**Kick-off memo: 81-place cryovial box with lid**

Hospital biobanks and research labs store samples in 2 ml class screw-cap vials at -80 °C. They want a plastic box with a lid that keeps 81 vials upright and in order. Each box ships with four of our own vials, two in each of two cap colours. We plan 100,000 boxes a year.

**Fit**
- Freezer racks take a closed box up to 133 mm square and 53 mm high.
- It must accept any standard cryovial: body up to 12.5 mm, cap up to 13.5 mm, 49 mm high. Ours must keep within the same sizes.

**Use**
- A vial may lean 7° at most, and at least 20 mm of it must stand clear for gloved fingers.
- The lid comes off with less than 5 N, stays on an empty box held upside down, and seats one way round only, so that a map written on it stays true. The first cell must be findable by eye, and cap colours visible with the lid on.
- Ten full boxes may be stacked on one.
- Our vials hold 1.8 ml with at least 10% to spare for ice, and stay tight through freezing and thawing.

**Environment**
- Storage at -80 °C; wiping with 70% ethanol or dilute bleach; autoclaving empty at 121 °C. Rinse water must not stay in the cells.

**Mass and cost**
- The empty box, without vials, weighs 130 g at most, because we ship by air.
- Factory cost aim: €2.00 for the box with its four vials.

**Our shop**
We are a plastics moulder. The largest press free for this job clamps 1,000 kN. One packer serves the line, so there is no time for gluing, welding or fitting out each box by hand.

# The design

**What the brief amounts to**

A filled vial weighs about 4.6 g (2.8 g of vial and cap, 1.8 g of sample), so 81 weigh 0.37 kg, or about 4 N. With a 111 g box, one full box weighs 4.7 N and ten weigh 47 N. I design for 50 N on the lid. The other hard cases are cold, brittle plastic at -80 °C and soft plastic at 121 °C.

**Fitting 81 caps into 133 mm**

1. **Pitch 14.2 mm, 9 x 9.** Caps of 13.5 mm leave 0.7 mm between neighbours. Eight pitches plus one 13.4 mm cell make 127.0 mm. Rim, play and lid lip add 1.95 mm a side, which gives 130.9 mm, so the box is 131 mm square. A 15 mm pitch would be kinder to fingers, but needs about 138 mm and misses the rack.

2. **Grid moulded into the base.** A loose grid is a further piece to fit and can fall out with the vials. Eight dividers each way, in one piece with floor and walls, also stiffen the 1.2 mm floor. They are 0.8 mm thick under their bevelled edges and 1.2 mm at the floor, from 0.5° of draft.

3. **Grid top at 26.5 mm.** Our vial has 1.6 mm of total play in its cell, or 2.2 mm across the diagonal. Over 24.5 mm of guidance that is a lean of about 5°. At 15 mm of guidance it would be 8.5° and fail. The cap's top is at 49.2 mm, so 22.7 mm of vial stands clear of the grid. The rim's top, at 29 mm, leaves the outer 32 vials 20.2 mm; at 35 mm it would leave them only 14.2 mm.

**A lid that works at -80 °C**

4. **Separate lift-off lid, no hinge.** A one-piece box with a film hinge has to bend where polypropylene is brittle. It also doubles the moulded area: at 40 MPa, 131 x 131 mm needs 686 kN, and two such squares need 1,373 kN, more than the press has.

5. **Lid on a ledge at 22 mm.** A skirt reaching the bench would add about 22 x 520 x 1 mm, or 10 g, and cover the part that the other hand holds. Instead the lid's edge stops on a 1.1 mm ledge outside a 7 mm rim. The stack's load goes down the skirt into the base's walls and spares the caps. The skirt's edge is 0.5 mm wide, so 50 N over 261 mm² is 0.19 MPa.

6. **Friction ribs, no snap.** A snap must spring over a bead when the plastic is stiffest, and needs an undercut. A tight fit all round would swing from loose to jammed with normal moulding scatter. So the rim has 0.2 mm of play a side, and eight ribs near its corners push the lip out by 0.2 mm. At an estimated 5 N/mm and a friction of 0.3, they hold with 8 x 5 x 0.2 x 0.3 = 2.4 N.

7. **One notch, two jobs.** A 2.2 mm notch in the back rim marks the corner of the first cell. A thin key in the lid enters it. The key reaches 2 mm below the grid's top, so the notch also cuts 2.5 mm down into the end of the first divider. Turned any other way, the key lands on the rim and holds the lid 4.5 mm high.

8. **Mouth that gathers the caps.** An outer vial standing upright against its wall brings its cap to 64.3 mm from the middle, while the upper skirt's inner face is at 64.2 mm. A bevel at the mouth and a 15° ramp above the lip ease it inward.

**Resin**

9. **Polypropylene for every moulding.** It stands ethanol, bleach and 121 °C; polystyrene softens in the autoclave. Polycarbonate is tougher in the cold, but the same 123 cm³ would weigh 148 g, over the limit, and at about twice the price per kilogram it works against the cost aim. The base is a high-flow copolymer, the lid a clarified grade so that cap colours show. Vials and caps are medical PP.

**Keeping 1.8 ml sealed**

10. **Vial.** A 12 mm tube with an 8.6 mm bore holds about 2.16 ml. Ice from 1.8 ml takes about 1.96 ml.

11. **Cap and seal.** A plain PP plug relies on plastic that relaxes over years. I use a bought 8 x 1 mm silicone O-ring under the cap's ceiling. The vial's flat mouth squeezes it by 0.2 mm, or 20%; the cap lands on the vial's collar 0.05 mm further on, at 25%. A three-start thread with a 3 mm lead closes 6 mm of engagement in two turns.

**Making it**

- **Base:** injection moulded, straight pull. One cavity is enough: 100,000 shots at 30 s take 833 hours. Melt runs about 130 mm from the gate to the far rim corner, so the gate sits under a divider crossing next to the middle and the divider roots lead the flow. Pins on the 81 core posts form 3 mm drains.
- **Lid:** injection moulded, gated in a shallow well in the top and stripped off its core. It has draft inside and out, and no undercut.
- **Vial:** injection moulded in many cavities, with split tools for the outside thread and a long core for the bore.
- **Cap:** injection moulded in two colours on an unscrewing core. The small bead that keeps the O-ring on strips off.
- **Bought:** O-rings only.

**Putting it together**

1. Let base and lid cool flat.
2. Press an O-ring over the bead in each cap.
3. Screw the caps on the vials.
4. Stand the four vials in their cells.
5. Turn the lid's key to the notch and press the lid down to the ledge.

**Check against the brief**

- 81 places: met.
- Closed size: met, within 133 and 53 mm; 131 mm square, about 131.4 mm where the ribs spring the lip, and 52.2 mm high.
- Standard vials: met in width, and in height on nominal sizes only. Ours is 12.4 mm wide, 13.5 mm at the cap and 48 mm high. Cells are 13.0 mm clear at the floor. Headroom is 50 mm, less an estimated 0.3 mm where the sprung skirt dishes the top. That leaves 0.7 mm over a 49 mm vial for warp and scatter, which must be worked out.
- Lean and finger room: met for our own vial; it leans about 5°, and 22.7 mm stands clear inside, 20.2 mm beside the rim. Moulding scatter can use up that last 0.2 mm, and a make under 47.8 mm high misses 20 mm, so the rim must come lower. Slimmer or shorter makes are to be tested.
- Lid force: met at room temperature but missed at -80 °C, both by estimate and to be tested; 2.7 N warm, with the lid's weight. Scatter of ±0.1 mm moves the grip between 1.2 and 3.6 N. At -80 °C polypropylene is at least twice as stiff, so 2 x 2.4 + 0.28 = 5.1 N, a miss: the ribs' 0.2 mm or the lip's stiffness must come down.
- Lid stays on an inverted empty box: to be tested; it weighs 0.28 N.
- One way round, first cell marked: met.
- Colours visible through the lid: to be tested.
- Ten boxes stacked: to be tested; the lid's edge bears only 0.19 MPa, but that holds for boxes set squarely on each other.
- -80 °C, 121 °C and cleaning agents: resin chosen for them; flatness after autoclaving and drops in the cold to be tested.
- Rinse water: a drain in every cell, but missed upright on a flat bench; on a rack or turned over, to be tested.
- Mass: met, 111 g of 130 g.
- Vial volume: met, 20% to spare.
- Tightness through freezing: to be tested; common silicone stiffens below about -55 °C, so the O-ring needs a low-temperature grade.
- Press: met on the 40 MPa estimate, 686 of 1,000 kN.
- Labour: missed by hand, and not costed; nothing is glued or welded, but each box still needs four O-rings, four caps, four vials and a lid put on. A machine must fit the O-rings and caps and stand the vials in their cells, and its cost counts in the €2.00.
- Cost: not costed, which must be done before release. PP, two straight-pull box mouldings and the moulded-in grid serve it.

**Trade-offs and open points**

- A full box turned over sheds its lid: 4 N of vials beats 2.4 N of grip. It must be carried by its base.
- The lid does not seal; air passes through the play and the drains.
- A flat bench closes the drains, so the box should drain on a rack. Without one, the base must be turned over, so that its 13.4 mm cells pour out while the drains let air in. The instruction sheet in each shipping carton must say so, and a rinse test must show that the cells empty. The miss on a bench stays open: the floor needs feet or channels, within the 0.8 mm of height left.
- The lid must go on with the box level. An outer vial that leans outward brings its cap to about 65.5 mm from the middle, past the lid's mouth at 65 mm, and can catch the lid's edge.
- Caps 0.7 mm apart are tight for gloves in a full box.
- Only the first cell's corner is marked; rows and columns carry no letters.
- Nothing locates one box on the next, so a stack of eleven, 57 cm high, can slide apart and fall on someone. Even located, it would tip at a push of 52 N x 65 / 574 mm, or about 6 N, at the top. Lid and foot still need a locating step, and the buyer must say how tall stacks are held. The lid's top is also to carry a warning that tall stacks belong in a frame or carton that holds their sides, in letters that the mould sinks 0.2 mm deep.
- A load on the middle of the 1 mm top would sag onto the caps.

The model that follows leaves out the lid's letters, and the machine, which still has to be designed and costed. The machine holds up production and the cost verdict.

design.py (build123d, millimetres) builds the pieces and their assembly, and ends with product, the parts list, where each made piece names the folder of its shop programs. Its other words: bodies: what moves as one, the first standing still; joints: a tree, each at 0 in the pose drawn; after: joints that move first; holds_by: the pair that keeps a setting, or hand, or load; loose: taken away before the rest moves; stops: copies that meet at the end of a range; order: each copy with the way it comes from, and how far; show: about six seconds of the product at work; comes_out: pulls right out; carries: the load of its use; yearly: how many are made in a year; spec: the ratings, loads, sizes and flows of such a product; turn: leaves its place by turning.

FILE: design.py
"""81-place polypropylene cryovial box with a lift-off lid, and four 1.8 ml screw-cap vials."""
from math import acos, cos, degrees, radians, sin, sqrt, tan

from build123d import *


# Base
SIDE = 131  # cryobox, for a rack bay of 135 to 140
CORNER = 2
LEDGE_Z = 22  # low enough for fingers to reach the outer vials over the rim
BODY_DRAFT = 2
RIM_H = 7
RIM_Z = LEDGE_Z + RIM_H
RIM_WALL = 0.85  # at the ledge
RIM_CORNER = 1.2
RIM_EDGE = 0.4  # leads the lid on
FOOT_EDGE = 0.8
FLOOR = 1.2
CELLS = 9
PITCH = 14.2
DIVIDER = 0.8  # under its lead-in
GRID_Z = 26.5
CELL = PITCH - DIVIDER  # cryovial hole, 12.7 to 13.8 clear
CELL_CORNER = 0.6
CELL_LEAD_H = 0.8  # the dividers' edges are bevelled
LEAD_ANGLE = 15  # of the lead-ins and ramps of base and lid
DRAIN_D = 3  # drains and vents each cell
ROOT = 0.3  # fillet in inside corners
DRAFT = 0.5
BASE_GATE_AT = (PITCH / 2, PITCH / 2)  # under a crossing, so that the dividers' roots lead the melt
BASE_WELL = 3.2  # keeps the gate mark off the bench
BASE_WELL_H = 0.5

# Lid
INSIDE_H = 50  # cryobox, from floor to lid
LID_TOP = 1
LID_H = FLOOR + INSIDE_H + LID_TOP - LEDGE_Z
LID_WALL = 1.2
LIP = 0.9  # the thinner band of the skirt, which takes the rim
LIP_H = 8
LIP_LAND = 0.5  # stands on the ledge; a bevel inside it leads over the caps
BEVEL_H = (LIP - LIP_LAND) / tan(radians(LEAD_ANGLE))
RAMP_H = (LID_WALL - LIP) / tan(radians(LEAD_ANGLE))
LID_EDGE = 1.2
LID_DRAFT = 0.8  # outside
PLAY = 0.2  # a side, between lip and rim
RIM_SIDE = SIDE - 2 * (LIP + PLAY)
LID_WELL = 4  # the gate mark lies in a shallow well
LID_WELL_H = 0.3

# Eight ribs on the rim spring the lip outward and hold the lid by friction
GRIP = 0.2  # interference at each rib
RIB_AT = 54  # from the middle of a side: near the corners, where the skirt is stiff
RIB_D = 2  # mostly sunk in the rim
RIB_H = 5
RIB_LEAD_H = 1.6

# A notch in the rim marks the corner of cell A1, and a key in the lid enters it one way round only
KEY_X = (1 - CELLS / 2) * PITCH  # over the first divider, between two caps
KEY_Y = RIM_SIDE / 2 - RIM_WALL / 2
KEY_W = 0.8
KEY_L = 1.6
KEY_H = 4.5  # in the notch
NOTCH_W = 2.2
NOTCH_H = 5
NOTCH_DRAFT = 3

# Vial, cap and O-ring
CAPPED_H = 48  # cryovial, 12.4 x 48
VIAL_D = 12.4  # at the collar
COLLAR_H = 1.2
TUBE_D = 12  # cryovial; the bore has to pass the neck, which makes the wall 1.8
BORE = 8.6
BORE_EDGE = 0.1
CONE_H = 5.5  # conical bottom inside a standing skirt
CONE_WALL = 1.8  # as thick as the tube that it feeds
TIP_D = 3.4
TIP_Z = 0.8  # keeps the gate mark above the foot
SKIRT = 0.9
SKIRT_H = 4.7
SKIRT_GAP = 0.5  # between skirt and cone, where they meet
LEAD_IN = 0.5
THREAD_D = 11.4  # the maker's own three-start round thread
THREAD_PITCH = 1
THREAD_DEPTH = 0.35  # a side
STARTS = 3
THREAD_H = 6  # engaged
RUN_OUT = 1.5  # spare thread on the neck, so that the cap seats on its seal
SPOUT_D = 10.6  # the neck ends plain, with an unbroken land for the O-ring
SPOUT_H = 0.8
CAP_D = 13.5
CAP_H = 12
CAP_TOP = 1.4
CAP_EDGE = 0.8
CAP_MOUTH = 11.6
CAP_GAP = 0.05  # the seal seats first; the collar then stops the cap at 25% squeeze
CAP_WELL = 8.5
CAP_WELL_H = 0.4
CAP_GATE = 1
CAP_PIP = 0.1  # the gate mark, sunk in the well
FLUTES = 36  # fine grip flutes
FLUTE_D = 0.7
FLUTE_DEPTH = 0.15
BAND_H = 2  # plain band under the flutes
RING_BORE = 8  # O-ring 8 x 1
CORD = 1
GLAND_H = 0.8 * CORD  # 20% squeeze
GLAND_D = THREAD_D - 2 * THREAD_DEPTH  # plain wall round the O-ring, level with the thread's crests
GLAND_LAP = 0.3  # that wall reaches down round the spout
GLAND_ROOT = 0.2
SEAT_D = 8.3  # holds the O-ring, slightly stretched
BEAD_D = BORE  # keeps the O-ring on, closes the bore and centres the land under the ring
BEAD_H = 0.3  # its flank, and its crest
SPIGOT_BORE = 7
SPIGOT_H = 2.2
CAP_Z = CAPPED_H - CAP_H
CEILING = CAP_H - CAP_TOP
SEAL_Z = CEILING - GLAND_H
VIAL_H = CAP_Z + SEAL_Z
SHOULDER_Z = CAP_Z - CAP_GAP
SPOUT_Z = VIAL_H - SPOUT_H
LEAD = STARTS * THREAD_PITCH
CAP_THREAD_Z = SEAL_Z - SPOUT_H - THREAD_H
GLAND_Z = SEAL_Z - GLAND_LAP

LEAN = 12.2
LEAN_TOWARD = 43
LEAN_TURN = 9.5
LEAN_X, LEAN_Y = 65.92, 61.54
LEAN_AXIS = Vector(0, 1, 0).rotate(Axis.Z, LEAN_TOWARD)
LEAN_Z = ((SIDE / 2 - CORNER) * sqrt(2) * cos(radians(45 + LEAN_TURN - LEAN_TOWARD)) + CORNER) * sin(radians(LEAN))
LID_OPEN = Location((LEAN_X, LEAN_Y, LEAN_Z), LEAN_AXIS, LEAN) * Rot(Z=LEAN_TURN)
LID_SHUT = Pos(Z=LEDGE_Z)


def slope(height, draft=DRAFT):
    """How far a drafted wall leans over that height."""
    return height * tan(radians(draft))


def cell(row, column):
    """The middle of a cell's floor; row 0 is at the back, column 0 at the left."""
    middle = (CELLS - 1) / 2
    return Pos((column - middle) * PITCH, (middle - row) * PITCH, FLOOR)


def make_base():
    throat_z = GRID_Z - CELL_LEAD_H
    room = RIM_SIDE - 2 * RIM_WALL
    with BuildPart() as pocket:
        # One cell, with its lead-in and its drain
        with BuildSketch(Plane.XY.offset(throat_z)):
            RectangleRounded(CELL, CELL, CELL_CORNER)
        extrude(amount=FLOOR - throat_z, taper=DRAFT)
        fillet(pocket.edges().group_by(Axis.Z)[0], ROOT)
        extrude(pocket.faces().sort_by(Axis.Z)[-1], CELL_LEAD_H, taper=-LEAD_ANGLE)
        with BuildSketch():
            Circle(DRAIN_D / 2)
        extrude(amount=FLOOR)
    with BuildPart() as rib:
        with BuildSketch(Plane.XY.offset(LEDGE_Z)):
            Circle(RIB_D / 2)
        extrude(amount=RIB_H, taper=DRAFT)
        extrude(rib.faces().sort_by(Axis.Z)[-1], RIB_LEAD_H, taper=LEAD_ANGLE)
    with BuildPart() as rim:
        with BuildSketch(Plane.XY.offset(LEDGE_Z)):
            RectangleRounded(RIM_SIDE, RIM_SIDE, RIM_CORNER)
        extrude(amount=RIM_H, taper=DRAFT)
        fillet(rim.edges().group_by(Axis.Z)[-1], RIM_EDGE)
        # Friction ribs, then the open room; the cells' lead-ins end at its wall
        with PolarLocations(RIM_SIDE / 2 + PLAY + GRIP - RIB_D / 2, 4), Locations((0, -RIB_AT), (0, RIB_AT)):
            add(rib.part)
        with BuildSketch(Plane.XY.offset(LEDGE_Z)):
            RectangleRounded(room, room, CELL_CORNER)
        extrude(amount=RIM_H, taper=-DRAFT, mode=Mode.SUBTRACT)
    with BuildPart() as base:
        # Body, widest at the ledge
        with BuildSketch(Plane.XY.offset(LEDGE_Z)):
            RectangleRounded(SIDE, SIDE, CORNER)
        extrude(amount=-LEDGE_Z, taper=BODY_DRAFT)
        fillet(base.edges().group_by(Axis.Z)[0], FOOT_EDGE)
        # Well for the gate mark
        with BuildSketch(), Locations(BASE_GATE_AT):
            Circle(BASE_WELL / 2)
        extrude(amount=BASE_WELL_H, taper=LEAD_ANGLE, mode=Mode.SUBTRACT)
        # Top of the grid, which stands inside the rim, and the cells
        with BuildSketch(Plane.XY.offset(LEDGE_Z)):
            RectangleRounded(RIM_SIDE - RIM_WALL, RIM_SIDE - RIM_WALL, CELL_CORNER)
        extrude(amount=GRID_Z - LEDGE_Z)
        with GridLocations(PITCH, PITCH, CELLS, CELLS):
            add(pocket.part, mode=Mode.SUBTRACT)
        add(rim.part)
        # Notch for the lid's key, through the rim and into the first divider
        with BuildSketch(Plane.XY.offset(RIM_Z - NOTCH_H)), Locations((KEY_X, KEY_Y)):
            Rectangle(NOTCH_W, 2 * NOTCH_W)
        extrude(amount=NOTCH_H, taper=-NOTCH_DRAFT, mode=Mode.SUBTRACT)
    return base.part


def make_lid():
    with BuildPart() as room:
        # From the mouth up: bevel, lip, the ramp that eases the outer caps inward, and wall
        with BuildSketch():
            RectangleRounded(SIDE - 2 * LIP_LAND, SIDE - 2 * LIP_LAND, CORNER - LIP_LAND)
        extrude(amount=BEVEL_H, taper=LEAD_ANGLE)
        for height, taper in (LIP_H - BEVEL_H, DRAFT), (RAMP_H, LEAD_ANGLE), (LID_H - LID_TOP - LIP_H - RAMP_H, DRAFT):
            extrude(room.faces().sort_by(Axis.Z)[-1], height, taper=taper)
        fillet(room.edges().group_by(Axis.Z)[-1], ROOT)
    with BuildPart() as lid:
        with BuildSketch():
            RectangleRounded(SIDE, SIDE, CORNER)
        extrude(amount=LID_H, taper=LID_DRAFT)
        fillet(lid.edges().group_by(Axis.Z)[-1], LID_EDGE)
        add(room.part, mode=Mode.SUBTRACT)
        # Key
        with BuildSketch(Plane.XY.offset(RIM_H - KEY_H)), Locations((KEY_X, KEY_Y)):
            Rectangle(KEY_W, KEY_L)
        extrude(amount=LID_H - LID_TOP - RIM_H + KEY_H, taper=-DRAFT)
        # Well for the gate mark
        with BuildSketch(Plane.XY.offset(LID_H)):
            Circle(LID_WELL / 2)
        extrude(amount=-LID_WELL_H, taper=LEAD_ANGLE, mode=Mode.SUBTRACT)
    return lid.part


def make_vial():
    tube_h = SHOULDER_Z - COLLAR_H
    foot_r = TUBE_D / 2 - slope(tube_h)
    skirt_r = foot_r - SKIRT - slope(SKIRT_H)
    cone_r = BORE / 2 - slope(VIAL_H - CONE_H - CONE_WALL)
    with BuildPart() as vial:
        with BuildSketch(Plane.XZ):
            # Outside: tube, collar, threaded neck and plain spout
            Polygon((0, 0), (foot_r, 0), (TUBE_D / 2, tube_h), (VIAL_D / 2, tube_h), (VIAL_D / 2, SHOULDER_Z), (THREAD_D / 2, SHOULDER_Z),
                    (THREAD_D / 2, SPOUT_Z), (SPOUT_D / 2, SPOUT_Z), (SPOUT_D / 2, VIAL_H), (0, VIAL_H), align=None)
            # Bore with its conical bottom
            Polygon((0, TIP_Z + CONE_WALL), (TIP_D / 4, TIP_Z + CONE_WALL), (cone_r, CONE_H + CONE_WALL),
                    (BORE / 2, VIAL_H), (0, VIAL_H), align=None, mode=Mode.SUBTRACT)
            # Hollow between the cone and the skirt
            Polygon((0, 0), (foot_r - SKIRT, 0), (skirt_r, SKIRT_H), (skirt_r - SKIRT_GAP, SKIRT_H),
                    (TIP_D / 2, TIP_Z), (0, TIP_Z), align=None, mode=Mode.SUBTRACT)
        revolve(axis=Axis.Z)
        fillet(vial.edges().group_by(Axis.Z)[0].sort_by(SortBy.RADIUS)[-1], LEAD_IN)
        fillet(vial.edges().group_by(Axis.Z)[-1].sort_by(SortBy.RADIUS)[0], BORE_EDGE)
    return vial.part


def make_cap():
    spigot_z = CEILING - SPIGOT_H
    with BuildPart() as cap:
        with BuildSketch():
            Circle(CAP_D / 2)
        extrude(amount=CAP_H, taper=DRAFT)
        fillet(cap.edges().sort_by(Axis.Z)[-1], CAP_EDGE)
        # Grip
        with BuildSketch(Plane.XY.offset(BAND_H)):
            with PolarLocations(CAP_D / 2 - slope(CAP_H / 2) - FLUTE_DEPTH + FLUTE_D / 2, FLUTES):
                Circle(FLUTE_D / 2)
        extrude(amount=CAP_H - BAND_H, taper=-DRAFT, mode=Mode.SUBTRACT)
        # Inside: plain mouth, thread, plain gland, and the spigot with its seat, bead and lead-in
        with BuildSketch(Plane.XZ) as inside:
            Polygon((0, 0), (CAP_MOUTH / 2 + slope(CAP_THREAD_Z), 0), (CAP_MOUTH / 2, CAP_THREAD_Z), (THREAD_D / 2, CAP_THREAD_Z),
                    (THREAD_D / 2, GLAND_Z), (GLAND_D / 2, GLAND_Z), (GLAND_D / 2, CEILING), (SEAT_D / 2, CEILING), (SEAT_D / 2, SEAL_Z),
                    (BEAD_D / 2, SEAL_Z - BEAD_H), (BEAD_D / 2, SEAL_Z - 2 * BEAD_H), (RING_BORE / 2, spigot_z), (SPIGOT_BORE / 2, spigot_z),
                    (SPIGOT_BORE / 2 - slope(SPIGOT_H), CEILING), (0, CEILING), align=None)
            fillet(inside.vertices().group_by(Axis.Y)[-1].sort_by(Axis.X)[1:], GLAND_ROOT)
        revolve(axis=Axis.Z, mode=Mode.SUBTRACT)
        # Well in the top, with the gate mark
        with BuildSketch(Plane.XY.offset(CAP_H)):
            Circle(CAP_WELL / 2)
        extrude(amount=-CAP_WELL_H, mode=Mode.SUBTRACT)
        with BuildSketch(Plane.XY.offset(CAP_H - CAP_WELL_H)):
            Circle(CAP_GATE / 2)
        extrude(amount=CAP_PIP)
    return cap.part


def make_o_ring():
    # At its free size; fitted, the spigot stretches it and the vial's mouth flattens it
    with BuildPart() as ring:
        Torus((RING_BORE + CORD) / 2, CORD / 2)
    return ring.part


PLACES = [cell(1, 0), cell(0, 0), cell(1, 1), cell(0, 1)]  # two blue caps, then two orange
CAP_ON = Pos(Z=CAP_Z)
RING_ON = Pos(Z=VIAL_H + GLAND_H / 2)

if __name__ == "__main__":
    base, lid, vial, cap, o_ring = make_base(), make_lid(), make_vial(), make_cap(), make_o_ring()
    assembly = Compound(children=[
        Location() * base,  # Base-1
        LID_OPEN * lid,  # Lid-1
        *[place * vial for place in PLACES],  # Vial
        *[place * CAP_ON * cap for place in PLACES[:2]],  # Blue cap
        *[place * CAP_ON * cap for place in PLACES[2:]],  # Orange cap
        *[place * RING_ON * o_ring for place in PLACES],  # O-ring
    ])

# The hand shuts the lid: it lifts it, carries it level over the base, and lowers it onto the ledge.
LIFT = 36
REACH = 81  # clear of a vial that is taken out
HALF_LEAN, HALF_TURN = radians(LEAN / 2), radians(LEAN_TURN / 2)
SWING = 2 * degrees(acos(cos(HALF_LEAN) * cos(HALF_TURN)))
ABOUT = -(LEAN_AXIS.rotate(Axis.Z, -LEAN_TURN / 2) * tan(HALF_LEAN) + Vector(0, 0, sin(HALF_TURN))).normalized()
SHIFT = (LID_SHUT * LID_OPEN.inverse()).position
SEATED = SHIFT.dot(ABOUT) / ABOUT.Z
CHORD = SHIFT - Vector(0, 0, SEATED)
PIVOT = (CHORD + ABOUT.cross(CHORD) / tan(radians(SWING / 2))) / 2

UP = [0, 0, 1]
VIAL_OUT = 50
UNSCREWED = 360 * THREAD_H / LEAD
SEAL_FREE = 360 * (CORD - GLAND_H) / LEAD
VIALS = list(zip(range(1, 5), PLACES, ["Blue cap-1", "Blue cap-2", "Orange cap-1", "Orange cap-2"]))
THREAD = {"d": THREAD_D, "pitch": THREAD_PITCH, "starts": STARTS}
NECK_THREAD = {"male": True, **THREAD, "from": [0, 0, SPOUT_Z - THREAD_H - RUN_OUT], "to": [0, 0, SPOUT_Z]}
CAP_THREAD = {"male": False, **THREAD, "from": [0, 0, CAP_THREAD_Z], "to": [0, 0, GLAND_Z]}

# What the hand grips, and what resists it
CAP_AT = list((PLACES[0] * CAP_ON * Pos(0, -CAP_D / 2, CAP_H / 2)).position)
BY_BASE = {"grip": "Base-1", "at": [0, -SIDE / 2, LEDGE_Z / 2], "source": "worked"}
BY_LID = {"joint": "lid.slide", "grip": "Lid-1", "at": list((LID_OPEN * Pos(0, -SIDE / 2, LID_H / 2)).position),
          "hold": "Base-1", "by": [["Lid-1", "Base-1"]], "source": "worked"}
BY_VIAL = {"joint": "vial 1", "grip": "Blue cap-1", "at": CAP_AT, "hold": "Base-1", "by": [["Vial-1", "Base-1"]], "source": "worked"}
BY_CAP = {"joint": "cap 1", "grip": "Blue cap-1", "at": CAP_AT, "hold": "Vial-1",
          "by": [["O-ring-1", "Vial-1"], ["Blue cap-1", "Vial-1"]], "source": "worked"}
BOX_N, LID_N, VIAL_N = 1.2, 0.28, 0.027  # weights
RUB_N, RUB_FIRST_N, RAMP_N = 2.4, 1.4, 2.8  # the ribs against the lip: shut, where they first bear in full, and on their lead-ins
RIBS_BEAR = SEATED + RIB_H - BEVEL_H
RIBS_FREE = RIBS_BEAR + GRIP / tan(radians(LEAD_ANGLE))

product = {
    "name": "81-place cryovial box with lid",
    "yearly": 100000,
    "pieces": {
        # The base is a high-flow PP copolymer and the lid a clarified PP
        "Base": {"folder": "base", "material": "PP", "finish": "translucent white plastic"},
        "Lid": {"folder": "lid", "material": "PP", "finish": "frosted clear plastic"},
        "Vial": {"folder": "vial", "material": "PP medical", "finish": "translucent white plastic", "threads": [NECK_THREAD]},
        "Blue cap": {"folder": "cap", "material": "PP medical", "finish": "#3a92dc plastic", "threads": [CAP_THREAD]},
        "Orange cap": {"folder": "cap", "material": "PP medical", "finish": "#f09c28 plastic", "threads": [CAP_THREAD]},
        "O-ring": {"bought": f"ORING {RING_BORE}x{CORD}", "material": "silicone", "finish": "white silicone"},
    },
    "bodies": {
        "base": ["Base-1"],
        "lid": ["Lid-1"],
        **{f"vial {n}": [f"Vial-{n}"] for n, _, _ in VIALS},
        **{f"cap {n}": [cap, f"O-ring-{n}"] for n, _, cap in VIALS},
    },
    "joints": [
        {"name": "lid", "type": "turn-slide", "on": "base", "moves": "lid", "at": list(PIVOT), "axis": UP, "about": list(ABOUT),
         "range": {"slide": [SEATED, REACH], "turn": [0, SWING]}, "after": {"lid.slide": LIFT, "lid.turn": SWING}, "loose": True,
         "holds_by": ["Lid-1", "Base-1"]},
        *[{"name": f"vial {n}", "type": "slide", "on": "base", "moves": f"vial {n}", "at": list(place.position), "axis": UP,
           "range": [0, VIAL_OUT], "loose": True} for n, place, _ in VIALS],
        *[{"name": f"cap {n}", "type": "screw", "on": f"vial {n}", "moves": f"cap {n}", "at": list((place * CAP_ON).position),
           "axis": UP, "pitch": LEAD, "range": [0, UNSCREWED], "after": {f"vial {n}": VIAL_OUT}, "comes_out": True,
           "holds_by": [f"O-ring-{n}", f"Vial-{n}"]} for n, place, _ in VIALS],
    ],
    "stops": [
        {"joint": "lid.slide", "at": SEATED, "between": ["Lid-1", "Base-1"]},
        *[{"joint": f"vial {n}", "at": 0, "between": [f"Vial-{n}", "Base-1"]} for n, _, _ in VIALS],
    ],
    "order": [
        {"put": ["Base-1"]},
        *[step for n, _, cap in VIALS for step in (
            {"group": f"sealed cap {n}", "steps": [{"put": [cap]}, {"put": [f"O-ring-{n}"], "from": [0, 0, -1], "travel": CAP_H}]},
            {"group": f"capped vial {n}", "steps": [{"put": [f"Vial-{n}"]}, {"put": [f"@sealed cap {n}"], "from": UP, "travel": CAP_H}]},
            {"put": [f"@capped vial {n}"], "from": UP, "travel": VIAL_OUT})],
        {"put": ["Lid-1"], "from": UP, "travel": REACH},
    ],
    "show": [
        {"move": {"vial 1": VIAL_OUT}, "seconds": 0.8},
        {"move": {"cap 1": UNSCREWED}, "seconds": 0.8},
        {"move": {"cap 1": 0}, "seconds": 0.8},
        {"move": {"vial 1": 0}, "seconds": 0.8},
        {"move": {"lid.slide": LIFT}, "seconds": 0.6},
        {"move": {"lid.turn": SWING}, "seconds": 1},
        {"move": {"lid.slide": SEATED}, "seconds": 1.2},
    ],
    "carries": [{"on": ["Base-1"], "newtons": 4}],  # 81 filled vials
    "spec": {
        "mates": [["Base-1", "cryobox"], ["Base-1", "cryovial hole"], ["Vial-1", "cryovial"]],
        "wetted": [copy for n, _, cap in VIALS for copy in (f"Vial-{n}", cap, f"O-ring-{n}")],
        "meets": ["water", "ethanol", "bleach", "autoclave"],
        "range_c": [-90, 121],
        "grams": 122,  # with the four empty vials
        "loads": [{"on": "Base-1", "newtons": 50, "way": [0, 0, -1], "at": [0, (LIP - SIDE) / 2, LEDGE_Z]}],
        "acts": [
            {"act": "slide box from rack", "mate": "cryobox bay", **BY_BASE, "by": ["friction on the shelf", "frost"],
             "curve": [[0, 0], [1, 3], [3, 0.3 * BOX_N], [SIDE, 0.3 * BOX_N]], "source": "estimate"},
            {"act": "lift", "mate": "bench", **BY_BASE, "by": ["weight"], "curve": [[0, 0], [1, BOX_N], [100, BOX_N]]},
            {"act": "lift lid off", **BY_LID, "from": SEATED, "to": LIFT,
             "curve": [[SEATED, RUB_N + LID_N], [RIBS_BEAR, RUB_FIRST_N + LID_N], [RIBS_FREE, LID_N], [LIFT, LID_N]]},
            {"act": "tube from hole", **BY_VIAL, "from": 0, "to": VIAL_OUT, "curve": [[0, VIAL_N], [VIAL_OUT, VIAL_N]]},
            {"act": "screw cap open", **BY_CAP, "from": 0, "to": UNSCREWED, "curve": [[0, 40], [SEAL_FREE, 3], [UNSCREWED, 2]]},
            {"act": "screw cap close", **BY_CAP, "from": UNSCREWED, "to": 0, "curve": [[UNSCREWED, 2], [SEAL_FREE, 3], [0, 80]]},
            {"act": "tube into hole", **BY_VIAL, "from": VIAL_OUT, "to": 0, "curve": [[VIAL_OUT, -VIAL_N], [0, -VIAL_N]]},
            {"act": "put lid on", **BY_LID, "from": LIFT, "to": SEATED,
             "curve": [[LIFT, -LID_N], [RIBS_FREE, -LID_N], [RIBS_BEAR, RAMP_N - LID_N], [SEATED, RUB_N - LID_N]]},
        ],
    },
}
